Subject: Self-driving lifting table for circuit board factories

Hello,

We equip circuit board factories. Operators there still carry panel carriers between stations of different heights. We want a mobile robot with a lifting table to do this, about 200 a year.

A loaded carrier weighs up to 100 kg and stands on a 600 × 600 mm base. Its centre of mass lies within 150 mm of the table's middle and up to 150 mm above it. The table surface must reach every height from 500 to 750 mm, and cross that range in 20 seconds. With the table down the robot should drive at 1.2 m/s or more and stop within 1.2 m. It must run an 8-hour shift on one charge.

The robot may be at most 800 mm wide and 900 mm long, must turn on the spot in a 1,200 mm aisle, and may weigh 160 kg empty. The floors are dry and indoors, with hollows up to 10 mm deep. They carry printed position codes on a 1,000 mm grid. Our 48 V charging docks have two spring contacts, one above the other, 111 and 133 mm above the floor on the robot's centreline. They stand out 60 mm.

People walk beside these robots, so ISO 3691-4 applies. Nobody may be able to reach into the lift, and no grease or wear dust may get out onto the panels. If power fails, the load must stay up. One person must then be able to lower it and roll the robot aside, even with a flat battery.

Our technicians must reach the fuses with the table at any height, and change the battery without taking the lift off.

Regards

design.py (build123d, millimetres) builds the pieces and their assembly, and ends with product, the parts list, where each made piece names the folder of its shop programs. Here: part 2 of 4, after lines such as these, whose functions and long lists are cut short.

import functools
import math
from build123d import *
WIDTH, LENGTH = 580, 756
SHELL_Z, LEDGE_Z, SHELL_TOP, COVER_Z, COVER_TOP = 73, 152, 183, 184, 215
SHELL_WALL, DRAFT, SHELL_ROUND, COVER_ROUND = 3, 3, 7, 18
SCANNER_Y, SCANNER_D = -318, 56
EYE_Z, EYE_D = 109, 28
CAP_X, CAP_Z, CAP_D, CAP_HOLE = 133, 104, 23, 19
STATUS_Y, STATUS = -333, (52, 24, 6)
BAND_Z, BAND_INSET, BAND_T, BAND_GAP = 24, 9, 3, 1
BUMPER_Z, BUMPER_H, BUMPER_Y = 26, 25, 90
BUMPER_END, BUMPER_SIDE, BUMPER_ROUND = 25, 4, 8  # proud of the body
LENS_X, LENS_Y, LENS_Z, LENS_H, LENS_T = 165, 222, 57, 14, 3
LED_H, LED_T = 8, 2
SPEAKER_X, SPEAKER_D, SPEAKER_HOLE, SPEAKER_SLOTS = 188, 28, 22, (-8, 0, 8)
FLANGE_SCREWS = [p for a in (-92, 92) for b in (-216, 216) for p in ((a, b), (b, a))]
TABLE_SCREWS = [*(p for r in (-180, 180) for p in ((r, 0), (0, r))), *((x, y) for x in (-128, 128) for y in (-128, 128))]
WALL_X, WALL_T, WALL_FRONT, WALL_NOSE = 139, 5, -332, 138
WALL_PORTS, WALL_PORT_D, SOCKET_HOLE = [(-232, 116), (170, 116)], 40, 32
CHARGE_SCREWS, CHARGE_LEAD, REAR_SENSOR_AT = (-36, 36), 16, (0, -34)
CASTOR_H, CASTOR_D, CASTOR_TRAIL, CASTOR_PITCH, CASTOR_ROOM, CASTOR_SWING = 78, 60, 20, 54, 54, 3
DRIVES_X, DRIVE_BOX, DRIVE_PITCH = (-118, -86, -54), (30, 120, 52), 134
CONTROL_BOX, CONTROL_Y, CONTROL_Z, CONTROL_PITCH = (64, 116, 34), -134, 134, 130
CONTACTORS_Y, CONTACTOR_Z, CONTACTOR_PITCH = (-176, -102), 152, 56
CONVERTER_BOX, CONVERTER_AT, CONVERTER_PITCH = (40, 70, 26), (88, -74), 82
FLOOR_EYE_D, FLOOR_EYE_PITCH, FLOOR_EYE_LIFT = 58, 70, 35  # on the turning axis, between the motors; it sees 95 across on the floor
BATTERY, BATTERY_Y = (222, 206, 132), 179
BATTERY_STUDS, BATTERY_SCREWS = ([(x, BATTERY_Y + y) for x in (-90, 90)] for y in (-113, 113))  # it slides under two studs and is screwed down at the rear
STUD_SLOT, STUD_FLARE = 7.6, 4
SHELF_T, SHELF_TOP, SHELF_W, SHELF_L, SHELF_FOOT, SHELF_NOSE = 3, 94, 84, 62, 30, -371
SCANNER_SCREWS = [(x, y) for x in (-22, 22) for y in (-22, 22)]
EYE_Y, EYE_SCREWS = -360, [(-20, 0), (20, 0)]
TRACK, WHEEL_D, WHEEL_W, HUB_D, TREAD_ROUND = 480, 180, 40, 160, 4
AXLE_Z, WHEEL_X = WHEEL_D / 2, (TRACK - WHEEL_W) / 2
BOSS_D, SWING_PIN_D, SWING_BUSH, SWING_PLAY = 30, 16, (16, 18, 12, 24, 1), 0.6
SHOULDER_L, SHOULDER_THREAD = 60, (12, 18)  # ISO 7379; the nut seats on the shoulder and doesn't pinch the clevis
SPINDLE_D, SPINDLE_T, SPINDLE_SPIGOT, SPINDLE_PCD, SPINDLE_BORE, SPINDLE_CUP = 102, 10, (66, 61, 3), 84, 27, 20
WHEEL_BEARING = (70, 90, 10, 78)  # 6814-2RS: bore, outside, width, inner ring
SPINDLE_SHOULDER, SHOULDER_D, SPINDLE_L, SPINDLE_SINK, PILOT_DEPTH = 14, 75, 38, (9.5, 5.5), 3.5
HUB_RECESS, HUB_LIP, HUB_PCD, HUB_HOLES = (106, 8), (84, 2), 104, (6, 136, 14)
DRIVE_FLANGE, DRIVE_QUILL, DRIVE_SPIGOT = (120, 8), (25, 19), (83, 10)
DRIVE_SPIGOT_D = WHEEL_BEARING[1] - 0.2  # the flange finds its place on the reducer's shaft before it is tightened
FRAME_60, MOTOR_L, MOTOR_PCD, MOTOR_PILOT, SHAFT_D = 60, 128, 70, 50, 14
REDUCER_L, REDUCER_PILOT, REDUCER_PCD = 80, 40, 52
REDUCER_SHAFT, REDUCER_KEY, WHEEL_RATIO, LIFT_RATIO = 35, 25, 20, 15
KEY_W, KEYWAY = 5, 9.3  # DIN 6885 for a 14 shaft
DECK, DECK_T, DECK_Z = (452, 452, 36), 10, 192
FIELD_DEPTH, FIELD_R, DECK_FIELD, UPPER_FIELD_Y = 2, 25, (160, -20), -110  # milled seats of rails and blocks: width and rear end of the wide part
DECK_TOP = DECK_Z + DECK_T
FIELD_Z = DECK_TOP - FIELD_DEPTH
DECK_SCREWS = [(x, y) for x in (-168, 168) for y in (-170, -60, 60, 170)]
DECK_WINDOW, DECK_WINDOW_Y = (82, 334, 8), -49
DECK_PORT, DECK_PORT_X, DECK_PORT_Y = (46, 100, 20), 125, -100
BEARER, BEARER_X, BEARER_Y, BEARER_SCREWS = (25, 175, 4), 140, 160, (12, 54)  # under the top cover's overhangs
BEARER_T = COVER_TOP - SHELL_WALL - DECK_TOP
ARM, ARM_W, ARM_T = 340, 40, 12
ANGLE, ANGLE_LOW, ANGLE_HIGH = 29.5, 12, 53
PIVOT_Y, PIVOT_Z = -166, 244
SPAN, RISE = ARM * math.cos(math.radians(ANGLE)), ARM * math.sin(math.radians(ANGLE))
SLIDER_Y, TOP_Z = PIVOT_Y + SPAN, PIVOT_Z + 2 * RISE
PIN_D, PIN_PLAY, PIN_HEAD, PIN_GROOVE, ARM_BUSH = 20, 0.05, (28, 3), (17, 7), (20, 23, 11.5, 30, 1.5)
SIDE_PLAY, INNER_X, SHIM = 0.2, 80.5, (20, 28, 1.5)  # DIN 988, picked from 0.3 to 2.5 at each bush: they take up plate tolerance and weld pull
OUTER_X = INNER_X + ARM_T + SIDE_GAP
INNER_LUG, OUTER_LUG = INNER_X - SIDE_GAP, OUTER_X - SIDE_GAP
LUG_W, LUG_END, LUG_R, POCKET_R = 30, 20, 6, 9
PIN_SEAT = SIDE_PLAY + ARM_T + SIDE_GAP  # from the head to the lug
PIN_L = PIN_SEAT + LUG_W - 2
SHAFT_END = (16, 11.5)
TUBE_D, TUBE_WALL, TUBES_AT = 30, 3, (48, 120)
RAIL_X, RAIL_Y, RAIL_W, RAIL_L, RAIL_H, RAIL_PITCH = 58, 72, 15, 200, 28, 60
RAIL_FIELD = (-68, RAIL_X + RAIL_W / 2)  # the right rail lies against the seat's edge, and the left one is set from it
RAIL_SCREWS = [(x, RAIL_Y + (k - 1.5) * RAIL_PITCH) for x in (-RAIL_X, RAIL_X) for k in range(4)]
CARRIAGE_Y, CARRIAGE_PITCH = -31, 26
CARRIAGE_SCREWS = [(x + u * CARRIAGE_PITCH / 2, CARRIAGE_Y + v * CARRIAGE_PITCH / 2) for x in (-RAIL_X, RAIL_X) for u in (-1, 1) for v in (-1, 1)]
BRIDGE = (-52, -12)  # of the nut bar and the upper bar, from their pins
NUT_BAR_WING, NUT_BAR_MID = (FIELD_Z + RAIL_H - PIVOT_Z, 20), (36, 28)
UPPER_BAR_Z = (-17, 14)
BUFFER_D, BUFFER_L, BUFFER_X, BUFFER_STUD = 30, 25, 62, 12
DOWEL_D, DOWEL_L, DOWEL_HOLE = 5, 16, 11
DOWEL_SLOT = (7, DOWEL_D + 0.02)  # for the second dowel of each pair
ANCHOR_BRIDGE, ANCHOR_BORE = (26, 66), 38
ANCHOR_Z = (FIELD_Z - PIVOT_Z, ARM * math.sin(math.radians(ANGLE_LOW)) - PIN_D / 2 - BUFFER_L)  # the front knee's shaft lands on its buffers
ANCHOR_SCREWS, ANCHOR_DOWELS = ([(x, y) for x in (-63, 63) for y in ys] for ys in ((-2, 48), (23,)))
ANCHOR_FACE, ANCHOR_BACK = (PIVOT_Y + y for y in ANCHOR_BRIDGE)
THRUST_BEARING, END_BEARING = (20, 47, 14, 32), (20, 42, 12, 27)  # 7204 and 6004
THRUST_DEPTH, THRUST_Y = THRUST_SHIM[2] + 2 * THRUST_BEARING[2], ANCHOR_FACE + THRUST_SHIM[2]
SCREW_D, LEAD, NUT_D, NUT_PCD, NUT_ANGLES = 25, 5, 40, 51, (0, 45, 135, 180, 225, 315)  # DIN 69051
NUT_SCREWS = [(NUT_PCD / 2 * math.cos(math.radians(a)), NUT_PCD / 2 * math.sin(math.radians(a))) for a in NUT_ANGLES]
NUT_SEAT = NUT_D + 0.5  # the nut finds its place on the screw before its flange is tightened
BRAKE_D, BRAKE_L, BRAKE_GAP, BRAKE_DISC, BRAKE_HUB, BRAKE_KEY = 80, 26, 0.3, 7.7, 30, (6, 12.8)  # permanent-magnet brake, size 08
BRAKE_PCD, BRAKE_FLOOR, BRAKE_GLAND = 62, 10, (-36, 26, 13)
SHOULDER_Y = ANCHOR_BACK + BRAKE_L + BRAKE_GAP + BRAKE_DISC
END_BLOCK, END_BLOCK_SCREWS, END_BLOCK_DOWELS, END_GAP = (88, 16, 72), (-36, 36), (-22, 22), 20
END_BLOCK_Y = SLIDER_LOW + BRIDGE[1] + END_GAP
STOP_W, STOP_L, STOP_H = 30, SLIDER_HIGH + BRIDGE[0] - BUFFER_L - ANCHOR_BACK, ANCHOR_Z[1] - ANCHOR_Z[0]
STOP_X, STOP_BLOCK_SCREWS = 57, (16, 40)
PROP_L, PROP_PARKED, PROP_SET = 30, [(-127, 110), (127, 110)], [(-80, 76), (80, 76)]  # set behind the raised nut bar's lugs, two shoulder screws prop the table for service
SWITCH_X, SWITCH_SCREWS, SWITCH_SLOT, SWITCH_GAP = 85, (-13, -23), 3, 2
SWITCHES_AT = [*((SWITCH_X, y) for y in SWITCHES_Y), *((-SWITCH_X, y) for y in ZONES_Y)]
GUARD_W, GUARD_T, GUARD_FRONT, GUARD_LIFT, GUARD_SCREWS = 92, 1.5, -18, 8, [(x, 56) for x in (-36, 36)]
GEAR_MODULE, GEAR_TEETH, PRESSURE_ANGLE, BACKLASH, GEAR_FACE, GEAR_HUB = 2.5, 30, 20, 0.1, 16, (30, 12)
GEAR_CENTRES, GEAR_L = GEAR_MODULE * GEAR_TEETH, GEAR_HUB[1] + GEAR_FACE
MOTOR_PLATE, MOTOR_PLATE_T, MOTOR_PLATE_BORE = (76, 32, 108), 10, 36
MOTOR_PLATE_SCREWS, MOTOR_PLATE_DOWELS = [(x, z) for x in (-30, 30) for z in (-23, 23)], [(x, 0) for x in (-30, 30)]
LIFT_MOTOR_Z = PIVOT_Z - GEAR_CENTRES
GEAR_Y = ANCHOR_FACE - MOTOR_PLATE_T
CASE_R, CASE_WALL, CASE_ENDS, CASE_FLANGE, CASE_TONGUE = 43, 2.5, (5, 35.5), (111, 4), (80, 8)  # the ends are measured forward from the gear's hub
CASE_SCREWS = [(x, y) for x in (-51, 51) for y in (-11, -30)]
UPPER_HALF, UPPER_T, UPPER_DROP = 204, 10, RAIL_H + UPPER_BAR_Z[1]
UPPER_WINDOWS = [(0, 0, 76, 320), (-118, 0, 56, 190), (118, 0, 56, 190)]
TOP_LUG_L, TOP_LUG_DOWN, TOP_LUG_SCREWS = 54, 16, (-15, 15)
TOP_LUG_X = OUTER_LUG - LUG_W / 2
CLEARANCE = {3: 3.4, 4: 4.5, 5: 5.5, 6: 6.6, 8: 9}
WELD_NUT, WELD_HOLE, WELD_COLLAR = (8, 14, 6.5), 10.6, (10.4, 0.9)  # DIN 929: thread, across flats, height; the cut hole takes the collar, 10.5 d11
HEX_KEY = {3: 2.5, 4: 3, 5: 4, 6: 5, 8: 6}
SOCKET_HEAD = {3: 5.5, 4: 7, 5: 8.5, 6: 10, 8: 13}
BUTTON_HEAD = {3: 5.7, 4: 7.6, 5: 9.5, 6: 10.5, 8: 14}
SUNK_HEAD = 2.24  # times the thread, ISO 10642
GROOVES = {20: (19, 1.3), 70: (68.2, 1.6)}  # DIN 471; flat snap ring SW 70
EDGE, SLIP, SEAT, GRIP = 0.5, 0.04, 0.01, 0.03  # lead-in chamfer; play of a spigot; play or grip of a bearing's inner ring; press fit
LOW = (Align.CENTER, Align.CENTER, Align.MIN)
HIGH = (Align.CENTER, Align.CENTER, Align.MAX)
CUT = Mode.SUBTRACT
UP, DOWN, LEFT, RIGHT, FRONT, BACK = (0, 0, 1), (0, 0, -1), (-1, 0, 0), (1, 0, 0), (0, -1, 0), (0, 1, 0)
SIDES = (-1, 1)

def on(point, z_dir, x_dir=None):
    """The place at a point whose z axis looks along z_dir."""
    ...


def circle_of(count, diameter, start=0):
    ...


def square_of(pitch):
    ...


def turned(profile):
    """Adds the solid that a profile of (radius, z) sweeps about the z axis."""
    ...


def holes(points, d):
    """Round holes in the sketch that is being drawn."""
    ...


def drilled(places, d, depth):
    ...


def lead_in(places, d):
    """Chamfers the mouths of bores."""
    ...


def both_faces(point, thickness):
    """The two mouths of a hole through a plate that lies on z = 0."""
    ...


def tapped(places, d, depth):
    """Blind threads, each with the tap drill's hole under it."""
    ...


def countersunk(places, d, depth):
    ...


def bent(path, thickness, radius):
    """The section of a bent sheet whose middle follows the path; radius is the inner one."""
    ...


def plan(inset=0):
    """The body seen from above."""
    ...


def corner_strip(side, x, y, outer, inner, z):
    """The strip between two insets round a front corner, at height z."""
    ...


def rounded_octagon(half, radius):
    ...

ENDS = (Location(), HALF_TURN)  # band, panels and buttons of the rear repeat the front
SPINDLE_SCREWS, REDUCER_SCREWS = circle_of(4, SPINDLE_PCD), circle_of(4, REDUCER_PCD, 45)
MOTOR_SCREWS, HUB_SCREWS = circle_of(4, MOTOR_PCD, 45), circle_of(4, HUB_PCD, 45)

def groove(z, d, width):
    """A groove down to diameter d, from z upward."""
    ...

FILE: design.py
def make_spindle():
    """A cup whose flange lies on the swing arm at z = 0; the reducer is screwed to its floor."""
    spigot, inside, deep = SPINDLE_SPIGOT
    bore, _, width, _ = WHEEL_BEARING
    with BuildPart() as spindle:
        Cylinder(SPINDLE_D / 2, SPINDLE_T, align=LOW)
        Cylinder(SHOULDER_D / 2, SPINDLE_SHOULDER, align=LOW)
        Cylinder((bore - SEAT) / 2, SPINDLE_L, align=LOW)
        Cylinder((spigot - SLIP) / 2, deep, align=HIGH)
        ends = spindle.edges().filter_by(GeomType.CIRCLE).sort_by(Axis.Z)
        chamfer([ends[0], ends[-1]], EDGE)
        for z, d, depth in ((-deep, inside, deep + SPINDLE_CUP), (SPINDLE_CUP, REDUCER_PILOT, PILOT_DEPTH)):
            drilled([on((0, 0, z), DOWN)], d, depth)
            lead_in([on((0, 0, z), DOWN)], d)
        Hole(SPINDLE_BORE / 2)
        groove(SPINDLE_SHOULDER + 2 * width, *GROOVES[bore])
        drilled([(x, y, SPINDLE_T) for x, y in SPINDLE_SCREWS], 8, SPINDLE_T)
        drilled([(x, y, SPINDLE_L) for x, y in REDUCER_SCREWS], CLEARANCE[5], SPINDLE_L - SPINDLE_CUP)
        drilled([(x, y, SPINDLE_L) for x, y in REDUCER_SCREWS], *SPINDLE_SINK)
    return spindle.part


HUB_SEAT = HUB_RECESS[1] + HUB_LIP[1]


def make_wheel_hub():
    with BuildPart() as hub:
        Cylinder(HUB_D / 2, WHEEL_W, align=LOW)
        Cylinder(HUB_RECESS[0] / 2, HUB_RECESS[1], align=LOW, mode=CUT)
        Hole(HUB_LIP[0] / 2)
        drilled([(0, 0, WHEEL_W)], WHEEL_BEARING[1] - GRIP, WHEEL_W - HUB_SEAT)
        chamfer(hub.edges().group_by(Axis.Z)[-1].sort_by(SortBy.RADIUS)[0], EDGE)
        drilled([(x, y, WHEEL_W) for x, y in circle_of(*HUB_HOLES[:2])], HUB_HOLES[2], WHEEL_W)
        tapped([(x, y, WHEEL_W) for x, y in HUB_SCREWS], 6, 14)
    return hub.part


def make_tread():
    with BuildPart() as tread:
        Cylinder(WHEEL_D / 2, WHEEL_W, align=LOW)
        fillet(tread.edges().filter_by(GeomType.CIRCLE), TREAD_ROUND)
        Hole(HUB_D / 2)
    return tread.part


def make_drive_flange():
    """It lies on the hub at z = 0; its spigot holds the bearings' outer rings, and its quill reaches through the spindle to the reducer's shaft."""
    inside, long = DRIVE_SPIGOT
    with BuildPart() as flange:
        Cylinder(DRIVE_FLANGE[0] / 2, DRIVE_FLANGE[1], align=LOW)
        Cylinder(DRIVE_SPIGOT_D / 2, long, align=HIGH)
        ends = flange.edges().filter_by(GeomType.CIRCLE).sort_by(Axis.Z)
        chamfer([ends[0], ends[-1]], EDGE)
        Cylinder(inside / 2, long, align=HIGH, mode=CUT)  # room for the spindle's end and snap ring
        Cylinder(DRIVE_QUILL[0] / 2, DRIVE_QUILL[1], align=HIGH)
        Hole(SHAFT_D / 2)
        chamfer(flange.edges().group_by(Axis.Z)[0], EDGE)
        keyway(KEY_W, KEYWAY)
        drilled([(x, y, DRIVE_FLANGE[1]) for x, y in HUB_SCREWS], CLEARANCE[6], DRIVE_FLANGE[1])
    return flange.part


def keyway(width, reach):
    """A keyway through a hub, toward +x."""
    Box(reach, width, 200, align=(Align.MIN, Align.CENTER, Align.CENTER), mode=CUT)


# ================================================================ lift
ANCHOR_BOLTS = [(x, PIVOT_Y + y) for x, y in ANCHOR_SCREWS]
BLOCK_BOLTS = [(x, END_BLOCK_Y + END_BLOCK[1] / 2) for x in END_BLOCK_SCREWS] + [(s * STOP_X, ANCHOR_BACK + y) for s in SIDES for y in STOP_BLOCK_SCREWS]
DECK_DOWELS = [(x, PIVOT_Y + y) for x, y in ANCHOR_DOWELS] + [(x, END_BLOCK_Y + END_BLOCK[1] / 2) for x in END_BLOCK_DOWELS]
SWITCH_BOLTS = [(x, y + v) for x, y in SWITCHES_AT for v in SWITCH_SCREWS]
BEARERS_AT = [end * Pos(s * BEARER_X, BEARER_Y, DECK_TOP) for end in ENDS for s in SIDES]
BEARER_BOLTS = [tuple((at * Pos(0, y)).position)[:2] for at in BEARERS_AT for y in BEARER_SCREWS]
CASE_BOLTS = [(x, GEAR_Y + y) for x, y in CASE_SCREWS]
DECK_THREADS = {3: SWITCH_BOLTS, 4: RAIL_SCREWS + FLANGE_SCREWS + CASE_BOLTS, 6: BEARER_BOLTS, 12: PROP_PARKED + PROP_SET}


def milled_field(width, end):
    """The seat of both rails, from edge to edge, widened in front of y = end."""
    with BuildSketch() as field:
        with Locations((RAIL_FIELD[0], 0)):
            Rectangle(RAIL_FIELD[1] - RAIL_FIELD[0], LENGTH, align=(Align.MIN, Align.CENTER))
        with Locations((0, end)):
            RectangleRounded(width, LENGTH / 2, FIELD_R, align=(Align.CENTER, Align.MAX))
    return field.sketch


def dowel_slot():
    with BuildSketch() as slot:
        SlotOverall(*DOWEL_SLOT)
    return slot.sketch


def dowel_seats(points, way, depth):
    """For two dowels in a row along x: a reamed hole places the piece, and a slot clocks it and takes up the scatter of their distance."""
    hole, slot = (on(point, way, RIGHT) for point in points)
    drilled([hole], DOWEL_D, depth)
    extrude(Plane(slot) * dowel_slot(), depth, dir=-Vector(way), mode=CUT)


def make_deck():
    with BuildPart() as deck:
        with BuildSketch():
            RectangleRounded(*DECK)
            with Locations((0, DECK_WINDOW_Y)):  # motor and gears
                RectangleRounded(*DECK_WINDOW, mode=CUT)
            with Locations(*[(s * DECK_PORT_X, DECK_PORT_Y) for s in SIDES]):  # leads, and the bellows' breath
                RectangleRounded(*DECK_PORT, mode=CUT)
            with Locations(*[(s * DECK[0] / 2, 0) for s in SIDES]):  # wheels
                RectangleRounded(36, 130, 12, mode=CUT)
            holes(DECK_SCREWS + ANCHOR_BOLTS, CLEARANCE[8])
            holes(BLOCK_BOLTS, CLEARANCE[6])
            holes(DECK_DOWELS, DOWEL_D)
            for d, points in DECK_THREADS.items():
                holes(points, d)
        extrude(amount=DECK_T)
        extrude(Plane.XY.offset(DECK_T) * milled_field(*DECK_FIELD), FIELD_DEPTH, dir=DOWN, mode=CUT)
    return deck.part


def make_cover_bearer():
    with BuildPart() as bearer:
        with BuildSketch():
            RectangleRounded(*BEARER, align=(Align.CENTER, Align.MIN))
        extrude(amount=BEARER_T)
        countersunk([(0, y, BEARER_T) for y in BEARER_SCREWS], 6, BEARER_T)
    return bearer.part


def bar_outline(half, bridge):
    """A bridge with a lug at each end that reaches past the pins' axis, y = 0."""
    near, far = sorted(bridge, key=abs)
    end, inner = math.copysign(LUG_END, -near), half - LUG_W
    points = [(-half, far), (half, far), (half, end), (inner, end), (inner, near), (-inner, near), (-inner, end), (-half, end)]
    with BuildSketch() as outline:
        Polygon(*points[:: 1 if far < 0 else -1], align=None)
        fillet([v for v in outline.vertices() if abs(v.Y - near) > 1], LUG_R / 2)
        fillet([v for v in outline.vertices() if abs(v.Y - near) < 1], POCKET_R)
    return outline.sketch


def lug_ends(half, way):
    """Where the pins' set screws enter."""
    return [on((s * (half - LUG_W / 2), way * LUG_END, 0), (0, way, 0)) for s in SIDES]


def pin_seats(half, way):
    drilled([on((half, 0, 0), RIGHT)], PIN_D, 2 * half)
    lead_in([on((s * half, 0, 0), (s, 0, 0)) for s in SIDES], PIN_D)
    drilled(lug_ends(half, way), 6, LUG_END)


BRAKE_SCREWS = circle_of(4, BRAKE_PCD, 45)


def make_anchor_bar():
    """Carries the fixed arm pins, the screw's thrust bearings and its brake; the origin is on the pins' axis."""
    face, back = ANCHOR_BRIDGE
    with BuildPart() as bar:
        extrude(Plane.XY.offset(ANCHOR_Z[0]) * bar_outline(INNER_LUG, ANCHOR_BRIDGE), ANCHOR_Z[1] - ANCHOR_Z[0], dir=UP)
        pin_seats(INNER_LUG, -1)
        drilled([on((0, face, 0), FRONT)], THRUST_BEARING[1], THRUST_DEPTH)
        drilled([on((0, face, 0), FRONT)], ANCHOR_BORE, back - face)
        lead_in([on((0, face, 0), FRONT)], THRUST_BEARING[1])
        drilled([on((x, face, z), FRONT) for x, z in MOTOR_PLATE_DOWELS], DOWEL_D, DOWEL_HOLE)
        dowel_seats([(x, y, ANCHOR_Z[0]) for x, y in ANCHOR_DOWELS], DOWN, DOWEL_HOLE)
        tapped([on((x, face, z), FRONT) for x, z in MOTOR_PLATE_SCREWS], 6, 14)
        tapped([on((x, back, z), BACK) for x, z in BRAKE_SCREWS], 5, 12)
        tapped([on((x, y, ANCHOR_Z[0]), DOWN) for x, y in ANCHOR_SCREWS], 8, 19)
        tapped([(s * BUFFER_X, 0, ANCHOR_Z[1]) for s in SIDES], 8, BUFFER_STUD + 2)
        tapped([(x, y, ANCHOR_Z[1]) for x, y in GUARD_SCREWS], 4, 8)
    return bar.part


def make_gear_guard():
    """It lies on two spacers at z = 0 and hangs down between the anchor bar's lugs."""
    mid, front = GUARD_T / 2, GUARD_FRONT - GUARD_T / 2
    with BuildPart() as guard:
        extrude(Plane.YZ * bent([(ANCHOR_BRIDGE[1], mid), (front, mid), (front, 1 - STOP_H - GUARD_LIFT)], GUARD_T, GUARD_T), GUARD_W / 2, both=True)
        drilled([(x, y, GUARD_T) for x, y in GUARD_SCREWS], CLEARANCE[4], GUARD_T)
    return guard.part


def make_gear_case():
    """A trough under the deck that shuts the driving gear in and holds its grease; the origin is on the gear's axis, at its hub."""
    top, (back, front) = DECK_Z - LIFT_MOTOR_Z, CASE_ENDS

    def trough(r):
        with BuildSketch() as section:
            Circle(r)
            split(bisect_by=Plane.XZ)
            Rectangle(2 * r, top, align=(Align.CENTER, Align.MIN))
        return section.sketch

    with BuildPart() as case:
        extrude(Plane.XZ.offset(back) * trough(CASE_R + CASE_WALL), front - back, dir=FRONT)
        with Locations((0, -(back + front) / 2, top)):
            Box(CASE_FLANGE[0], front - back, CASE_FLANGE[1], align=HIGH)
        with Locations((0, CASE_WALL / 2 - front, top)):  # it stands in the deck's window, up to the guard
            Box(CASE_TONGUE[0], CASE_WALL, CASE_TONGUE[1], align=LOW)
        extrude(Plane.XZ.offset(back + CASE_WALL) * trough(CASE_R), front - back - 2 * CASE_WALL, dir=FRONT, mode=CUT)
        extrude(Plane.XZ.offset(back) * trough(GEAR_HUB[0] / 2 + 2), CASE_WALL, dir=FRONT, mode=CUT)
        drilled([(x, y, top) for x, y in CASE_SCREWS], CLEARANCE[4], CASE_FLANGE[1])
    return case.part


def make_nut_bar():
    half, high = NUT_BAR_MID
    with BuildPart() as bar:
        extrude(Plane.XY.offset(NUT_BAR_WING[0]) * bar_outline(OUTER_LUG, BRIDGE), NUT_BAR_WING[1] - NUT_BAR_WING[0], dir=UP)
        with Locations((0, sum(BRIDGE) / 2, 0)):
            Box(2 * half, BRIDGE[1] - BRIDGE[0], 2 * high)
        pin_seats(OUTER_LUG, 1)
        drilled([on((0, BRIDGE[1], 0), BACK)], NUT_SEAT, BRIDGE[1] - BRIDGE[0])
        lead_in([on((0, BRIDGE[1], 0), BACK)], NUT_SEAT)
        tapped([on((x, BRIDGE[1], z), BACK) for x, z in NUT_SCREWS], 6, 12)
        drilled([(x, y, high) for x, y in CARRIAGE_SCREWS], CLEARANCE[4], 2 * high)
    return bar.part


def make_upper_bar():
    low, high = UPPER_BAR_Z
    with BuildPart() as bar:
        extrude(Plane.XY.offset(low) * bar_outline(INNER_LUG, BRIDGE), high - low, dir=UP)
        pin_seats(INNER_LUG, 1)
        drilled([(x, y, high) for x, y in CARRIAGE_SCREWS], CLEARANCE[4], high - low)
    return bar.part


def make_top_lug():
    with BuildPart() as lug:
        with BuildSketch(Plane.YZ) as outline:
            with Locations((0, (UPPER_DROP - TOP_LUG_DOWN) / 2)):
                Rectangle(TOP_LUG_L, UPPER_DROP + TOP_LUG_DOWN)
            fillet(outline.vertices().group_by(Axis.Y)[0], LUG_R)
            Circle(PIN_D / 2, mode=CUT)
        extrude(amount=LUG_W / 2, both=True)
        lead_in([on((s * LUG_W / 2, 0, 0), (s, 0, 0)) for s in SIDES], PIN_D)
        drilled([on((0, -TOP_LUG_L / 2, 0), FRONT)], 6, TOP_LUG_L / 2)
        tapped([(0, y, UPPER_DROP) for y in TOP_LUG_SCREWS], 8, 19)
    return lug.part


AXIS_H = PIVOT_Z - FIELD_Z


def make_end_block():
    """The 6004 floats in it; it stands on z = 0 with its face on y = 0."""
    with BuildPart() as body:
        Box(*END_BLOCK, align=(Align.CENTER, Align.MIN, Align.MIN))
        fillet(body.edges().filter_by(Axis.Y).group_by(Axis.Z)[-1], LUG_R)
        drilled([on((0, 0, AXIS_H), FRONT)], END_BEARING[1], END_BLOCK[1])
        lead_in([on((0, 0, AXIS_H), FRONT)], END_BEARING[1])
        dowel_seats([(x, END_BLOCK[1] / 2, 0) for x in END_BLOCK_DOWELS], DOWN, DOWEL_HOLE)
        tapped([on((x, END_BLOCK[1] / 2, 0), DOWN) for x in END_BLOCK_SCREWS], 6, 14)
    return body.part


def make_stop_block():
    """Butts against the anchor bar at y = 0, so that the screw's pull closes there and not through the deck."""
    with BuildPart() as body:
        with BuildSketch(Plane.YZ):
            Rectangle(STOP_L, STOP_H, align=Align.MIN)
        extrude(amount=STOP_W / 2, both=True)
        tapped([on((0, STOP_L, AXIS_H), BACK)], 8, BUFFER_STUD + 2)
        tapped([on((0, y, 0), DOWN) for y in STOP_BLOCK_SCREWS], 6, 14)
    return body.part


LIFT_PILOT = (0, -GEAR_CENTRES)
LIFT_REDUCER_SCREWS = [(x, y - GEAR_CENTRES) for x, y in REDUCER_SCREWS]


def make_motor_plate():
    """Caps the thrust bearings; its dowels and the reducer's pilot set the gears' centres."""
    width, above, below = MOTOR_PLATE
    with BuildPart() as plate:
        with BuildSketch():
            with Locations((0, (above - below) / 2)):
                RectangleRounded(width, above + below, LUG_R)
            holes([(0, 0)], MOTOR_PLATE_BORE)
            holes(MOTOR_PLATE_SCREWS, CLEARANCE[6])
            holes([LIFT_PILOT], REDUCER_PILOT)
            holes(LIFT_REDUCER_SCREWS, CLEARANCE[5])
        extrude(amount=MOTOR_PLATE_T)
        dowel_seats([(x, y, 0) for x, y in MOTOR_PLATE_DOWELS], DOWN, MOTOR_PLATE_T)
        lead_in([on((*LIFT_PILOT, 0), DOWN)], REDUCER_PILOT)
    return plate.part


GEAR_SCREW_AT = on((GEAR_HUB[0] / 2, 0, GEAR_HUB[1] / 2), RIGHT)


def gear_tooth():
    """An involute tooth on the x axis."""
    pitch, pressure = GEAR_CENTRES / 2, math.radians(PRESSURE_ANGLE)
    base, root, tip = pitch * math.cos(pressure), pitch - 1.25 * GEAR_MODULE, pitch + GEAR_MODULE
    half = (math.pi * GEAR_MODULE / 2 - BACKLASH) / GEAR_CENTRES + math.tan(pressure) - pressure

    def flank(r, side):
        lean = math.acos(min(1, base / r))
        turn = side * (half - math.tan(lean) + lean)
        return r * math.cos(turn), r * math.sin(turn)

    with BuildSketch() as tooth:
        with BuildLine():
            for s in SIDES:
                Polyline((root - GEAR_MODULE, 0), flank(root - GEAR_MODULE / 2, s), flank(base, s))
                Spline(*[flank(base + (tip - base) * (k / 5) ** 2, s) for k in range(6)])
            ThreePointArc(flank(tip, -1), (tip, 0), flank(tip, 1))
        make_face()
    return tooth.sketch


def make_gear():
    """The hub stands on z = 0. The teeth lie a quarter pitch off the keyway, so that two of these mesh with their keys opposite."""
    tooth = gear_tooth()
    with BuildPart() as gear:
        with BuildSketch(Plane.XY.offset(GEAR_HUB[1])):
            Circle(GEAR_CENTRES / 2 - 1.25 * GEAR_MODULE)
            with PolarLocations(0, GEAR_TEETH, 90 / GEAR_TEETH):
                add(tooth)
        extrude(amount=GEAR_FACE)
        Cylinder(GEAR_HUB[0] / 2, GEAR_HUB[1], align=LOW)
        Hole(SHAFT_D / 2)
        chamfer(gear.edges().group_by(Axis.Z)[0], EDGE)
        keyway(KEY_W, KEYWAY)
        drilled([GEAR_SCREW_AT], 5, GEAR_HUB[0] / 2)
    return gear.part


ARM_HOLES = (-ARM / 2, 0, ARM / 2)
OUTER_BORES = (SHAFT_END[0], SHAFT_END[0], ARM_BUSH[1])
VENT_D = 12


def scissor_arm(bores, vents=()):
    with BuildPart() as arm:
        with BuildSketch():
            SlotCenterToCenter(ARM, ARM_W)
            for x, d in [*zip(ARM_HOLES, bores), *((x, VENT_D) for x in vents)]:
                holes([(x, 0)], d)
        extrude(amount=ARM_T)
        for x, d in zip(ARM_HOLES, bores):
            lead_in(both_faces((x, 0), ARM_T), d)
    return arm.part


def make_inner_arm():
    """Three bushes; the small holes place and vent the cross tubes."""
    return scissor_arm([ARM_BUSH[1]] * 3, TUBES_AT)


def make_outer_arm():
    """Clamped to two cross shafts, with a bush at its free end."""
    return scissor_arm(OUTER_BORES)


def make_cross_tube():
    with BuildPart() as tube:
        Cylinder(TUBE_D / 2, 2 * INNER_X)
        Hole(TUBE_D / 2 - TUBE_WALL)
    return tube.part


SHAFT_HALF = OUTER_X + SHAFT_END[1]


def make_cross_shaft():
    with BuildPart() as shaft:
        Cylinder((SHAFT_END[0] - SLIP) / 2, 2 * SHAFT_HALF)
        chamfer(shaft.edges().filter_by(GeomType.CIRCLE), EDGE)
        Cylinder((PIN_D - PIN_PLAY) / 2, 2 * OUTER_X)
        tapped([on((0, 0, s * SHAFT_HALF), (0, 0, s)) for s in SIDES], 8, 16)
    return shaft.part


def make_pivot_pin():
    """The head stands on z = 0; the lug's set screw sits in the groove."""
    with BuildPart() as pin:
        Cylinder(PIN_HEAD[0] / 2, PIN_HEAD[1], align=LOW)
        Cylinder((PIN_D - PIN_PLAY) / 2, PIN_L, align=HIGH)
        ends = pin.edges().filter_by(GeomType.CIRCLE).sort_by(Axis.Z)
        chamfer([ends[0], ends[-1]], EDGE)
        groove(-PIN_SEAT - (LUG_W + PIN_GROOVE[1]) / 2, *PIN_GROOVE)
    return pin.part


TOP_LUG_BOLTS = [(s * TOP_LUG_X, PIVOT_Y + y) for s in SIDES for y in TOP_LUG_SCREWS]
UPPER_THREADS = {4: RAIL_SCREWS, 8: TABLE_SCREWS}
UPPER_FIELD = (2 * OUTER_LUG + 0.1, UPPER_FIELD_Y)  # its edges place the top lugs


def make_upper_plate():
    with BuildPart() as plate:
        with BuildSketch():
            add(rounded_octagon(UPPER_HALF, 12))
            for x, y, w, h in UPPER_WINDOWS:
                with Locations((x, y)):
                    RectangleRounded(w, h, 20, mode=CUT)
            for d, points in UPPER_THREADS.items():
                holes(points, d)
        extrude(amount=UPPER_T)
        extrude(milled_field(*UPPER_FIELD), FIELD_DEPTH, dir=UP, mode=CUT)
        countersunk([(x, y, UPPER_T) for x, y in TOP_LUG_BOLTS], 8, UPPER_T)
    return plate.part


# ================================================================ standard parts
@functools.cache
def screw(head, d, length):
    """ISO 4762 socket, ISO 7380 button or ISO 10642 sunk head; the shank points to -z."""
    r, tip = d / 2, min(0.12 * d, 0.6)
    if head == "socket":
        rim, top = SOCKET_HEAD[d] / 2, d
        crown = [(r, 0), (rim, 0), (rim, 0.9 * d), (rim - 0.1 * d, top)]
    elif head == "button":
        rim, top = BUTTON_HEAD[d] / 2, 0.55 * d
        crown = [(r, 0), (rim, 0), (rim, 0.15 * top), (0.88 * rim, 0.45 * top), (0.68 * rim, 0.78 * top), (0.42 * rim, top)]
    else:
        rim, top = SUNK_HEAD * r, 0
        crown = [(r, r - rim), (rim, 0)]
    with BuildPart() as body:
        turned([(0, -length), (r - tip, -length), (r, tip - length), *crown, (0, top)])
        with BuildSketch(Plane.XY.offset(top)):
            RegularPolygon(HEX_KEY[d] / (2 if head == "socket" else 2.5), 6, major_radius=False)
        extrude(amount=-0.4 * d, mode=CUT)
    return body.part


@functools.cache
def set_screw(d, length):
    with BuildPart() as body:
        Cylinder(d / 2, length, align=HIGH)
        chamfer(body.edges().group_by(Axis.Z)[0], d / 6)
        with BuildSketch():
            RegularPolygon(d / 4, 6, major_radius=False)
        extrude(amount=-0.4 * d, mode=CUT)
    return body.part


@functools.cache
def ring(bore, outside, height):
    """A washer, sleeve, insert, bearing ring or round nut, standing on z = 0."""
    with BuildPart() as body:
        Cylinder(outside / 2, height, align=LOW)
        Hole(bore / 2)
    return body.part


def inner_ring(bearing):
    return ring(bearing[0], bearing[3], bearing[2])


def outer_ring(bearing):
    return ring(bearing[3] + 0.6, bearing[1], bearing[2])


@functools.cache
def hex_nut(d, flats, height, collar=0):
    with BuildPart() as nut:
        with BuildSketch():
            RegularPolygon(flats / 2, 6, major_radius=False)
        extrude(amount=height)
        Cylinder(flats / 2 - 0.5, height + collar, align=LOW)
        Hole(d / 2)
    return nut.part


def make_weld_nut():
    """As welded: its projections are melted down, and its collar stands in the hole under z = 0."""
    with BuildPart() as nut:
        add(hex_nut(*WELD_NUT))
        Cylinder(WELD_COLLAR[0] / 2, WELD_COLLAR[1], align=HIGH)
        Hole(WELD_NUT[0] / 2)
    return nut.part


@functools.cache
def standoff(d, flats, length, stud):
    with BuildPart() as post:
        with BuildSketch():
            RegularPolygon(flats / 2, 6, major_radius=False)
        extrude(amount=length)
        Cylinder(d / 2, stud, align=HIGH)
        drilled([(0, 0, length)], d, length - 3)
    return post.part


@functools.cache
def bush(size):
    """Lined flanged bush: the flange stands on z = 0, the body points to -z."""
    bore, outside, length, flange, wall = size
    with BuildPart() as body:
        Cylinder((outside + GRIP) / 2, length - wall, align=HIGH)
        chamfer(body.edges().group_by(Axis.Z)[0], 0.3)
        Cylinder(flange / 2, wall, align=LOW)
        Hole(bore / 2)
    return body.part


@functools.cache
def circlip(shaft):
    """DIN 471, as it sits in its groove."""
    seat, width = GROOVES[shaft]
    with BuildPart() as clip:
        with BuildSketch():
            with Locations((0.5, 0)):
                Circle(seat / 2 + 2.3)
            with Locations(*[(-seat / 2 - 2, s * 2.8) for s in SIDES]):
                Circle(2.1)
                Circle(0.85, mode=CUT)
            Circle(seat / 2, mode=CUT)
            Rectangle(shaft, 1.6, align=(Align.MAX, Align.CENTER), mode=CUT)
        extrude(amount=width - 0.1)
    return clip.part


def make_snap_ring():
    """Flat wire, without eyes, as it sits in its groove."""
    seat, width = GROOVES[WHEEL_BEARING[0]]
    with BuildPart() as clip:
        add(ring(seat, seat + 5.6, width - 0.1))
        Box(seat, 6, width, align=(Align.MAX, Align.CENTER, Align.MIN), mode=CUT)
    return clip.part


def make_dowel():
    """ISO 2338, standing on z = 0."""
    with BuildPart() as dowel:
        Cylinder(DOWEL_D / 2, DOWEL_L, align=LOW)
        chamfer(dowel.edges().filter_by(GeomType.CIRCLE), EDGE)
    return dowel.part


KEY_DEPTH = {5: 3, 6: 3.5}  # in the shaft, DIN 6885


@functools.cache
def key(width, length, less=0):
    """Lies on the floor of its seat, z = 0, along x."""
    with BuildPart() as body:
        with BuildSketch():
            SlotOverall(length, width - less)
        extrude(amount=width)
    return body.part


def key_seat(width, length):
    return key(width, length, GRIP)  # P9: the key is tapped in


def key_place(shaft, width, z):
    """A key's place on the +x side of a shaft along z."""
    return on((shaft / 2 - KEY_DEPTH[width], 0, z), RIGHT, UP)


GEAR_KEY, BRAKE_KEY_L = 20, 20

REDUCER_KEY_AT = key_place(SHAFT_D, KEY_W, REDUCER_SHAFT - REDUCER_KEY / 2 - 2.5)
SCREW_KEY_AT = key_place(SHAFT_D, KEY_W, GEAR_Y - 2 - GEAR_KEY / 2 - SHOULDER_Y)
BRAKE_KEY_AT = key_place(THRUST_BEARING[0], BRAKE_KEY[0], -15)


def shoulder_bolt(length):
    """Shoulder bolt to ISO 7379; the head stands on z = 0."""
    with BuildPart() as pin:
        Cylinder(12, 10, align=LOW)
        Cylinder(SHOULDER_THREAD[0] / 2, length + SHOULDER_THREAD[1], align=HIGH)
        ends = pin.edges().filter_by(GeomType.CIRCLE).sort_by(Axis.Z)
        chamfer([ends[0], ends[-1]], 1)
        Cylinder((SWING_PIN_D - SLIP) / 2, length, align=HIGH)
        chamfer(pin.edges().filter_by(GeomType.CIRCLE).filter_by_position(Axis.Z, -length - EDGE, -length + EDGE).sort_by(SortBy.RADIUS)[-1], EDGE)
        with BuildSketch(Plane.XY.offset(10)):
            RegularPolygon(4, 6, major_radius=False)
        extrude(amount=-6, mode=CUT)
    return pin.part


def buffer(d, height, thread, stud):
    with BuildPart() as body:
        Cylinder(d / 2, height, align=LOW)
        fillet(body.edges().group_by(Axis.Z)[-1], 2)
        Cylinder(thread / 2, stud, align=HIGH)
    return body.part


def shoulder_stud():
    """DIN 923 M5 x 3; its shoulder stands on z = 0."""
    with BuildPart() as stud:
        turned([(0, -7), (2.5, -7), (2.5, 0), (3.5, 0), (3.5, 3.1), (5.5, 3.1), (5.5, 5.8), (0, 5.8)])
        with Locations((0, 0, 5.8)):
            Box(1.2, 12, 1.3, align=HIGH, mode=CUT)
    return stud.part


def make_grommet():
    with BuildPart() as grommet:
        r, lip = WALL_PORT_D / 2, WALL_T / 2 + 1.5
        turned([(r - 2, -lip), (r + 1.5, -lip), (r + 1.5, -WALL_T / 2), (r, -WALL_T / 2), (r, WALL_T / 2), (r + 1.5, WALL_T / 2), (r + 1.5, lip), (r - 2, lip)])
    return grommet.part


SADDLE = (20, 19, 5, 1.2)  # width, height, length of the loop, wall


def make_saddle():
    """Its pad lies on z = 0; cables run along y and go in through the slit."""
    width, height, long, wall = SADDLE
    with BuildPart() as saddle:
        with BuildSketch(Plane.XZ):
            RectangleRounded(width, height, 3, align=(Align.CENTER, Align.MIN))
            offset(amount=-wall, mode=CUT)
            with Locations((0, height)):
                Rectangle(1, 3 * wall, mode=CUT)
        extrude(amount=long / 2, both=True)
        Box(width, width, wall, align=LOW)
    return saddle.part


def make_service_cap():
    with BuildPart() as cap:
        Cylinder(CAP_D / 2, 1.6, align=LOW)
        fillet(cap.edges().group_by(Axis.Z)[-1], 1.2)
        r, barb = CAP_HOLE / 2 - 0.1, -SHELL_WALL - 0.2
        turned([(r - 0.9, 0), (r, 0), (r, barb), (r + 0.45, barb), (r - 0.4, -8), (r - 0.9, -8)])
        with PolarLocations(r, 6):  # six springy fingers
            Box(4, 3, 8, align=HIGH, mode=CUT)
    return cap.part


# ================================================================ bought units: drives and guides
MOTOR_FLANGE, MOTOR_SHAFT, MOTOR_SOCKETS = 8, 30, {"motor": -58, "encoder": -104}
HUB_CLAMP_AT = on((11.5, 4, 10 - REDUCER_L), BACK)


def make_motor_case():
    """Stator, brake and encoder; the flange's face is z = 0, the sockets look along +x."""
    with BuildPart() as case:
        with BuildSketch():
            RectangleRounded(FRAME_60, FRAME_60, 4)
            holes(MOTOR_SCREWS, CLEARANCE[5])
        extrude(amount=-MOTOR_FLANGE)
        with BuildSketch(Plane.XY.offset(-MOTOR_FLANGE)):
            Rectangle(FRAME_60, FRAME_60)
            with GridLocations(FRAME_60, FRAME_60, 2, 2):
                RectangleRounded(22, 22, 5, mode=CUT)
        extrude(amount=MOTOR_FLANGE - MOTOR_L)
        Cylinder(MOTOR_PILOT / 2 - 0.02, 3, align=LOW)
        with Locations(*[on((FRAME_60 / 2, 0, z), RIGHT) for z in MOTOR_SOCKETS.values()]):
            Cylinder(8, 8, align=LOW)
        drilled([(0, 0, -12)], 32, 58)
        drilled([(0, 0, 3)], SHAFT_D + 0.2, MOTOR_L - 8)
    return case.part


def make_motor_rotor():
    with BuildPart() as rotor:
        with Locations((0, 0, MOTOR_SHAFT)):
            Cylinder(SHAFT_D / 2, MOTOR_SHAFT + MOTOR_L - 14, align=HIGH)
        chamfer(rotor.edges().group_by(Axis.Z)[-1], EDGE)
        with Locations((0, 0, -12.1)):
            Cylinder(15.5, 57.8, align=HIGH)
    return rotor.part


def make_reducer_case():
    """The output face is z = 0; the motor's flange lies on its back."""
    with BuildPart() as case:
        Cylinder(FRAME_60 / 2, REDUCER_L, align=HIGH)
        with BuildSketch(Plane.XY.offset(-REDUCER_L)):
            RectangleRounded(FRAME_60 + 0.4, FRAME_60 + 0.4, 4)
        extrude(amount=22)
        Cylinder(REDUCER_PILOT / 2 - 0.02, 3, align=LOW)
        Hole(SHAFT_D / 2 + 0.1)
        drilled([(0, 0, -14)], 44, 32)
        drilled([(0, 0, -46)], 25.2, 17)
        drilled([(0, 0, -63)], 37, 17)
        drilled([HUB_CLAMP_AT * Pos(0, 0, 30)], 8, 30)  # for the hub's screw
        drilled([on((0, 0, -REDUCER_L), DOWN)], MOTOR_PILOT, 3.5)
        drilled([(x, y, 0) for x, y in REDUCER_SCREWS] + [on((x, y, -REDUCER_L), DOWN) for x, y in MOTOR_SCREWS], 5, 10)
    return case.part


def make_reducer_input():
    """The sun wheel with the clamping hub for the motor's shaft."""
    with BuildPart() as sun:
        with Locations((0, 0, -46)):
            Cylinder(12.5, 18, align=HIGH)
        with Locations((0, 0, -64)):
            Cylinder(18, 12, align=HIGH)
            Box(18, 1.5, 12, align=(Align.MIN, Align.CENTER, Align.MAX), mode=CUT)
        drilled([HUB_CLAMP_AT * Pos(0, 0, 14)], 7.5, 14)
        drilled([HUB_CLAMP_AT], CLEARANCE[4], 4)
        drilled([HUB_CLAMP_AT], 4, 20)
        drilled([(0, 0, MOTOR_SHAFT - REDUCER_L + 1)], SHAFT_D, MOTOR_SHAFT)
    return sun.part


def make_reducer_output():
    with BuildPart() as carrier:
        with Locations((0, 0, REDUCER_SHAFT)):
            Cylinder(SHAFT_D / 2 - 0.01, REDUCER_SHAFT + 15, align=HIGH)
        chamfer(carrier.edges().group_by(Axis.Z)[-1], EDGE)
        with Locations((0, 0, -14.1)):
            Cylinder(21.9, 31.7, align=HIGH)
        add(REDUCER_KEY_AT * key_seat(KEY_W, REDUCER_KEY), mode=CUT)
    return carrier.part


THREAD_L = END_BLOCK_Y + 2 - SHOULDER_Y
JOURNAL_L, LOCK_THREAD = SHOULDER_Y - GEAR_Y - 1, 9.5


def make_ball_screw():
    """Its ends are machined by its maker; the thrust shoulder is z = 0."""
    with BuildPart() as shaft:
        Cylinder(SHAFT_D / 2 - 0.01, JOURNAL_L + 1 + GEAR_L, align=HIGH)
        Cylinder((END_BEARING[0] + SEAT) / 2, THREAD_L + END_BEARING[2] + 4, align=LOW)  # k5
        ends = shaft.edges().filter_by(GeomType.CIRCLE).sort_by(Axis.Z)
        chamfer([ends[0], ends[-1]], EDGE)
        Cylinder(THRUST_BEARING[0] / 2, JOURNAL_L + 1, align=HIGH)
        Cylinder(SCREW_D / 2, THREAD_L, align=LOW)
        groove(THREAD_L + END_BEARING[2], *GROOVES[END_BEARING[0]])
        add([SCREW_KEY_AT * key_seat(KEY_W, GEAR_KEY), BRAKE_KEY_AT * key_seat(BRAKE_KEY[0], BRAKE_KEY_L)], mode=CUT)
    return shaft.part


NUT_FLANGE, NUT_BODY = (62, 48, 10), 41


def make_ball_nut():
    with BuildPart() as nut:
        with BuildSketch():
            Circle(NUT_FLANGE[0] / 2)
            Rectangle(*NUT_FLANGE[:2], mode=Mode.INTERSECT)
            holes(NUT_SCREWS, CLEARANCE[6])
        extrude(amount=NUT_FLANGE[2])
        Cylinder(NUT_D / 2 - 0.01, NUT_BODY, align=HIGH)
        chamfer(nut.edges().group_by(Axis.Z)[0], 0.8)
        Hole(SCREW_D / 2 + 0.2)
    return nut.part


def make_screw_brake():
    """The magnet, with its back on z = 0; with the coil dead it draws the armature onto its face."""
    with BuildPart() as magnet:
        Cylinder(BRAKE_D / 2, BRAKE_L, align=LOW)
        with Locations(on(BRAKE_GLAND, BACK)):
            Cylinder(3.5, BRAKE_GLAND[1], align=HIGH)
        Hole(ANCHOR_BORE / 2)
        with Locations(*[(x, y, BRAKE_L) for x, y in BRAKE_SCREWS]):
            CounterBoreHole(CLEARANCE[5] / 2, 5, BRAKE_L - BRAKE_FLOOR)
    return magnet.part


def make_brake_armature():
    """Drawn released. Its keyed hub is clamped between the screw's shoulder, z = 0, and the thrust bearings, which keep the air gap."""
    with BuildPart() as armature:
        Cylinder(BRAKE_D / 2 - 1, BRAKE_DISC, align=LOW)
        Cylinder(BRAKE_HUB / 2, SHOULDER_Y - ANCHOR_FACE - THRUST_DEPTH, align=LOW)
        chamfer(armature.edges().group_by(Axis.Z)[-1], EDGE)
        Hole(THRUST_BEARING[0] / 2)
        lead_in([on((0, 0, 0), DOWN)], THRUST_BEARING[0])
        keyway(*BRAKE_KEY)
    return armature.part


def make_lock_nut():
    with BuildPart() as nut:  # KM4
        add(ring(20, 32, 6))
        with PolarLocations(16, 4):
            Box(4, 4, 6, align=LOW, mode=CUT)
    return nut.part


def rail_section(play):
    w, waist, h = RAIL_W / 2 + play, 5.5 + play, 15 + play
    half = [(w, 0), (w, 6.8), (waist, 8.7), (waist, 10.2), (w, 12), (w, h)]
    return Plane.XZ * Face(Wire.make_polygon(half + [(-x, z) for x, z in half[::-1]]))


def make_rail():
    with BuildPart() as rail:
        extrude(rail_section(0), RAIL_L / 2, both=True)
        with Locations((0, 0, 15)):
            with GridLocations(1, RAIL_PITCH, 1, 4):
                CounterBoreHole(CLEARANCE[4] / 2, 3.75, 5.3)
    return rail.part


def make_carriage():
    with BuildPart() as carriage:
        with Locations((0, 0, 4.3)):
            Box(34, 39.4, RAIL_H - 4.3, align=LOW)
            Box(33, 61.4, RAIL_H - 5.5, align=LOW)
        extrude(rail_section(0.1), 32, both=True, mode=CUT)
        drilled([(x, y, RAIL_H) for x, y in square_of(CARRIAGE_PITCH)], 4, 5)
    return carriage.part


CASTOR_PLATE, CASTOR_AXLE = 4, (0, CASTOR_TRAIL, CASTOR_D / 2 - CASTOR_H)


def make_castor_plate():
    with BuildPart() as plate:
        with BuildSketch():
            RectangleRounded(72, 72, 8)
            holes(square_of(CASTOR_PITCH), 8.5)
        extrude(amount=-CASTOR_PLATE)
        turned([(0, 0), (25, 0), (25, -8), (6, -8), (6, -13.1), (10, -13.1), (9, -16), (0, -16)])
    return plate.part


def make_castor_fork():
    with BuildPart() as fork:
        with Locations((0, 0, -8.05)):
            Cylinder(26, 5, align=HIGH)
        for s in SIDES:
            with BuildSketch(Plane.YZ.offset(s * 17)):
                Polygon((-14, -13), (CASTOR_TRAIL - 8, CASTOR_AXLE[2] - 4), (CASTOR_TRAIL + 8, CASTOR_AXLE[2]), (17, -13), align=None)
                with Locations(CASTOR_AXLE[1:]):
                    Circle(10)
            extrude(amount=2, both=True)
        with Locations(on(CASTOR_AXLE, RIGHT)):
            Cylinder(5, 41)
        drilled([(0, 0, -8)], 12.1, 6)
    return fork.part


def make_castor_wheel():
    with BuildPart() as wheel:
        with Locations(on(CASTOR_AXLE, RIGHT)):
            Cylinder(CASTOR_D / 2, 28)
        fillet(wheel.edges().filter_by(GeomType.CIRCLE), 4)
        with Locations(on(CASTOR_AXLE, RIGHT)):
            Cylinder(9, 29.8)
            Cylinder(5.05, 30, mode=CUT)
    return wheel.part


# ================================================================ bought units: electrics
def cased(size, pitch, sockets=(), ear=3):
    """A unit that stands on z = 0 with two ears along y; sockets are (x, y, width, length) on its top."""
    with BuildPart() as unit:
        with BuildSketch():
            RectangleRounded(*size[:2], 3)
        extrude(amount=size[2])
        with BuildSketch():
            RectangleRounded(min(size[0], 30), pitch + 10, 3)
            holes([(0, s * pitch / 2) for s in SIDES], CLEARANCE[4])
        extrude(amount=ear)
        for x, y, w, l in sockets:
            with Locations((x, y, size[2])):
                Box(w, l, SOCKET_H, align=LOW)
    return unit.part


def stud_slots(points, length, way):
    """In the sketch that is being drawn: slots that slide onto studs, going along y that way, with flared mouths."""
    half, wide = STUD_SLOT / 2, STUD_SLOT / 2 + STUD_FLARE
    side = [(half, 0), (half, way * (length - STUD_FLARE)), (wide, way * length)]
    with Locations(*points):
        Circle(half, mode=CUT)
        Polygon(*[*side, *((-x, y) for x, y in side[::-1])][::way], align=None, mode=CUT)


SOCKET_H = 6
DRIVE_SOCKETS = {"supply": -50, "stop": -30, "bus in": -12, "bus out": 6, "encoder": 28, "motor": 50}
DRIVE_LOGIC = {name: on((x, -DRIVE_BOX[1] / 2, z), FRONT) for name, x, z in (("24 V in", 10, 44), ("24 V out", -10, 20))}
CONTROL_SOCKETS = [(x, y) for y in (-44, -22, 0, 22, 44) for x in (-20, 0, 20)]
CONTROL_ENDS = [on((x, s * CONTROL_BOX[1] / 2, z), (0, s, 0)) for s in SIDES for x, z in ((20, 10), (20, 26), (-20, 18))]
CONTACTOR_BOX, CONTACTOR_EAR, CONTACTOR_SOCKETS, CONVERTER_SOCKETS = (38, 42, 46), 4, {"main": 7, "coil": -12}, {"in": -22, "out": 22}
FLOOR_EYE_BOX, SCANNER_SOCKETS = (40, 42, 40), [(x, 30, 22) for x in (-14, 14)]


def make_servo_drive():
    with BuildPart() as drive:
        add(cased(DRIVE_BOX, DRIVE_PITCH, [(0, y, 16, 11) for y in DRIVE_SOCKETS.values()]))
        with Locations(*DRIVE_LOGIC.values()):
            Cylinder(4, SOCKET_H, align=LOW)
        with BuildSketch():  # the rear ear is forked
            with Locations((0, DRIVE_PITCH / 2 + 3)):
                SlotCenterToCenter(6, STUD_SLOT, rotation=90)
        extrude(amount=3, mode=CUT)
    return drive.part


def make_controller():
    with BuildPart() as controller:
        add(cased(CONTROL_BOX, CONTROL_PITCH, [(x, y, 12, 14) for x, y in CONTROL_SOCKETS]))
        with Locations(*CONTROL_ENDS):
            Box(12, 12, SOCKET_H, align=LOW)
    return controller.part


def make_converter():
    return cased(CONVERTER_BOX, CONVERTER_PITCH, [(0, y, 20, 12) for y in CONVERTER_SOCKETS.values()])


def make_contactor():
    return cased(CONTACTOR_BOX, CONTACTOR_PITCH, [(CONTACTOR_SOCKETS["main"], 0, 14, 30), (CONTACTOR_SOCKETS["coil"], 0, 8, 12)], CONTACTOR_EAR)


ISOLATOR_BOX, ISOLATOR_IN = (40, 48, 36), 16
BATTERY_PLUG, BATTERY_SOCKETS = 18, {"power": (65, 58, LEFT), "charge": (-65, 34, RIGHT), "data": (-65, 118, UP)}  # the leads leave sideways or upward


def make_battery():
    w, l, h = BATTERY
    with BuildPart() as pack:
        Box(w, l, h, align=LOW)
        fillet(pack.edges().filter_by(Axis.Z), 4)
        with BuildSketch():  # feet
            RectangleRounded(w - 20, l + 38, 3)
            holes([(x, y - BATTERY_Y) for x, y in BATTERY_SCREWS], CLEARANCE[6])
            stud_slots([(x, y - BATTERY_Y) for x, y in BATTERY_STUDS], 9, -1)
        extrude(amount=3)
        extrude(Plane.XY.offset(22) * bent([(-45, l / 2), (-45, l / 2 + 28), (45, l / 2 + 28), (45, l / 2)], 6, 4), 5, both=True)  # handle
        with Locations(*[on((x, l / 2, z), BACK) for x, z, _ in BATTERY_SOCKETS.values()]):
            Box(BATTERY_PLUG, BATTERY_PLUG, BATTERY_PLUG, align=LOW)
    return pack.part


SCANNER_BODY = LEDGE_Z - SHELL_WALL - 1 - SHELF_TOP


def make_scanner():
    with BuildPart() as scanner:
        with BuildSketch():
            RectangleRounded(60, 60, 6)
        extrude(amount=SCANNER_BODY)
        Cylinder(SCANNER_D / 2, SCANNER_BODY + 8, align=LOW)
        with Locations((0, 0, SCANNER_BODY + 8)):  # the window
            Cone(SCANNER_D / 2 - 2, SCANNER_D / 2, 20, align=LOW)
        Cylinder(SCANNER_D / 2 - 3, SCANNER_BODY + 36, align=LOW)
        fillet(scanner.edges().group_by(Axis.Z)[-1], 3)
        with Locations(*[on(at, BACK) for at in SCANNER_SOCKETS]):
            Cylinder(6, SOCKET_H, align=LOW)
        drilled([on((x, y, 0), DOWN) for x, y in SCANNER_SCREWS], 4, 7)
    return scanner.part


EYE_BOX, EYE_LENS = (56, 20, 2 * (EYE_Z - SHELF_TOP)), (9, 3)


def make_obstacle_camera():
    with BuildPart() as camera:
        Box(*EYE_BOX, align=LOW)
        fillet(camera.edges().filter_by(Axis.Z), 3)
        drilled([on((0, -EYE_BOX[1] / 2, EYE_BOX[2] / 2), FRONT)], *EYE_LENS)
        drilled([on((x, y, 0), DOWN) for x, y in EYE_SCREWS], 4, 7)
    return camera.part


def make_camera_lens():
    with BuildPart() as lens:
        Cylinder(EYE_LENS[0] / 2, EYE_LENS[1], align=HIGH)
        fillet(lens.edges().group_by(Axis.Z)[-1], 2)
    return lens.part


FLOOR_EYE_SOCKET = on((0, -FLOOR_EYE_BOX[1] / 2, 30), FRONT)


def make_floor_camera():
    with BuildPart() as camera:
        add(cased(FLOOR_EYE_BOX, FLOOR_EYE_PITCH))
        Cylinder(16, 4, align=HIGH)
        with Locations(FLOOR_EYE_SOCKET):
            Cylinder(6, SOCKET_H, align=LOW)
    return camera.part


SENSOR_L = 22


def make_guard_sensor():
    """Its head lies on the sheet at z = 0; thread M12 x 1."""
    with BuildPart() as sensor:
        Cylinder(8.5, 4, align=LOW)
        fillet(sensor.edges().group_by(Axis.Z)[-1], 1.5)
        Cylinder(6, SENSOR_L, align=HIGH)
    return sensor.part


def make_limit_switch():
    """Inductive; it looks up at the nut bar, and is set in its slots."""
    with BuildPart() as switch:
        Box(13, 13, RAIL_H - FIELD_DEPTH - SWITCH_GAP, align=LOW)
        with Locations((0, -12, 0)):
            Box(13, 34, 7, align=LOW)
        with BuildSketch():
            with Locations(*[(0, y) for y in SWITCH_SCREWS]):
                SlotCenterToCenter(SWITCH_SLOT, CLEARANCE[3], rotation=90)
        extrude(amount=7, mode=CUT)
    return switch.part


BEZEL_H, BUTTON_THREAD, BUTTON_DEEP = 8, 12, 28


def button_body():
    """The bezel lies on the sheet at z = 0; thread M16 x 1."""
    with BuildPart() as body:
        Cylinder(9.5, BEZEL_H, align=LOW)
        chamfer(body.edges().group_by(Axis.Z)[-1], 1)
        Cylinder(8, BUTTON_THREAD, align=HIGH)
        Cylinder(7.3, BUTTON_DEEP, align=HIGH)
    return body.part


def make_stop_head():
    with BuildPart() as head:
        with Locations((0, 0, BEZEL_H + 6)):
            Cylinder(15, 11, align=LOW)
        fillet(head.edges().group_by(Axis.Z)[-1], 7)
        with Locations((0, 0, BEZEL_H)):
            Cylinder(6.5, 6, align=LOW)
    return head.part


def make_button_cap():
    with BuildPart() as cap:
        with Locations((0, 0, BEZEL_H)):
            Cylinder(6, 2, align=LOW)
        fillet(cap.edges().group_by(Axis.Z)[-1], 1)
    return cap.part


def make_release_lock():
    """The key switch's barrel, with the key out."""
    with BuildPart() as lock:
        with BuildSketch(Plane.XY.offset(BEZEL_H)):
            Circle(6)
            Rectangle(1.5, 7, mode=CUT)
        extrude(amount=3)
    return lock.part


def make_rescue_socket():
    """Its flange lies on the panel at z = 0; thread M16 x 1."""
    with BuildPart() as socket:
        Cylinder(9.5, 2, align=LOW)
        Cylinder(8, BEZEL_H, align=LOW)
        Cylinder(8, BUTTON_THREAD, align=HIGH)
        drilled([(0, 0, BEZEL_H)], 12.5, BEZEL_H)
        with PolarLocations(3, 2):
            Cylinder(1.25, 6, align=LOW)
    return socket.part


def make_antenna():
    with BuildPart() as antenna:
        Cylinder(13, 14, align=LOW)
        fillet(antenna.edges().group_by(Axis.Z)[-1], 5)
        Cylinder(8, BUTTON_THREAD, align=HIGH)
    return antenna.part


def make_isolator():
    """It comes from behind the panel, whose back is z = 0; thread M22 x 1.5."""
    with BuildPart() as isolator:
        with BuildSketch():
            RectangleRounded(*ISOLATOR_BOX[:2], 3)
        extrude(amount=-ISOLATOR_BOX[2])
        Cylinder(11, 10, align=LOW)
        Box(6, 6, 18, align=LOW)
        drilled([(0, 0, 18)], 3, 7)
    return isolator.part


def make_isolator_knob():
    with BuildPart() as knob:
        Cylinder(16, 4, align=LOW)
        with BuildSketch():
            SlotOverall(42, 10, rotation=90)
        extrude(amount=14)
        Box(6.1, 6.1, 8, align=LOW, mode=CUT)
        with Locations((0, 0, 14)):
            CounterBoreHole(CLEARANCE[3] / 2, 3.1, 3)
    return knob.part


CONTACTS_AT = (Pos(0, -11, 14), Pos(0, 11, 14))


def make_charge_block():
    with BuildPart() as block_:
        with BuildSketch():
            RectangleRounded(92, 44, 5)
        extrude(amount=16)
        add(copies(make_charge_contact(), CONTACTS_AT), mode=CUT)
        drilled([on((x, 0, 0), DOWN) for x in CHARGE_SCREWS], 4, 9)
    return block_.part


def make_charge_contact():
    with BuildPart() as contact:
        with BuildSketch():
            RectangleRounded(76, 14, 3)
        extrude(amount=5)
        Box(60, 18, 2, align=HIGH)  # the foot that is moulded into the block
    return contact.part


def make_speaker():
    with BuildPart() as speaker:
        Cylinder(SPEAKER_D / 2, 2.5, align=HIGH)
        Cylinder(7, 5, align=HIGH)
    return speaker.part


def make_led_strip():
    with BuildPart() as strip:
        extrude(corner_strip(1, LENS_X + 4, LENS_Y + 3, BAND_INSET - LED_T, BAND_INSET, -LED_H / 2), LED_H, dir=UP)
    return strip.part


LAMP_BOX = (STATUS[0] + 14, STATUS[1] + 10, 6)


def make_status_lamp():
    with BuildPart() as lamp:
        Box(*LAMP_BOX, align=HIGH)
    return lamp.part


@functools.cache
def make_contact_strip():
    """A foam bumper round one end of the band, deep in the way of travel and slim along the sides."""
    with BuildPart() as strip:
        with BuildSketch():
            with Locations((0, BUMPER_SIDE - BUMPER_END)):
                add(plan(-BUMPER_SIDE))
        extrude(amount=BUMPER_H)
        fillet(strip.edges().group_by(Axis.Z)[-1], BUMPER_ROUND)
        fillet(strip.edges().group_by(Axis.Z)[0], BUMPER_ROUND / 2)
        extrude(plan(BAND_INSET), BUMPER_H, dir=UP, mode=CUT)
        split(bisect_by=Plane.XZ.offset(BUMPER_Y))
    return strip.part


# ================================================================ places
def axle(side, x):
    """On the drive axle, looking outward; the motors' sockets face the front."""
    return on((side * x, 0, AXLE_Z), (side, 0, 0), FRONT)


def across(x, y, z, way=1):
    """On an axis that runs across the robot, at x on the side given by its sign."""
    return on((x, y, z), (math.copysign(1, x) * way, 0, 0))


def along_screw(y, way=BACK, z=PIVOT_Z, x_dir=UP):
    return on((0, y, z), way, x_dir)


def pattern(place, points, z=0, turn=0):
    """Screws' places round a unit; turned 180 they come from its back."""
    return [place * Pos(x, y, z) * Rot(turn, 0, 0) for x, y in points]


def arm_line(stage, angle):
    """At the centre pivot of a stage; x runs along the arms and z to the right."""
    way = (0, math.cos(math.radians(angle)), math.sin(math.radians(angle)))
    return on((0, PIVOT_Y + SPAN / 2, PIVOT_Z + (stage + 0.5) * RISE), RIGHT, way)


INNER_LINES = (arm_line(0, ANGLE), arm_line(1, 180 + ANGLE))
OUTER_LINES = (arm_line(0, -ANGLE), arm_line(1, 180 - ANGLE))
PIN_LINES = [(PIVOT_Y, PIVOT_Z, INNER_LUG), (SLIDER_Y, PIVOT_Z, OUTER_LUG), (SLIDER_Y, TOP_Z, INNER_LUG), (PIVOT_Y, TOP_Z, OUTER_LUG)]
SHAFT_LINES = [line * Pos(x, 0, 0) for line in OUTER_LINES for x in ARM_HOLES[:2]]


def facing(line, x, z, way):
    """On an arm line at x and at z to either side; way 1 looks outward, -1 inward."""
    return [line * Pos(x, 0, s * z) * Rot(0 if s * way > 0 else 180, 0, 0) for s in SIDES]


INNER_BUSHES_AT = [p for line in INNER_LINES for p in facing(line, -ARM / 2, INNER_X, -1) + facing(line, 0, INNER_X + ARM_T, 1) + facing(line, ARM / 2, INNER_X + ARM_T, 1)]
OUTER_BUSHES_AT = [p for line in OUTER_LINES for p in facing(line, ARM / 2, OUTER_X, -1)]
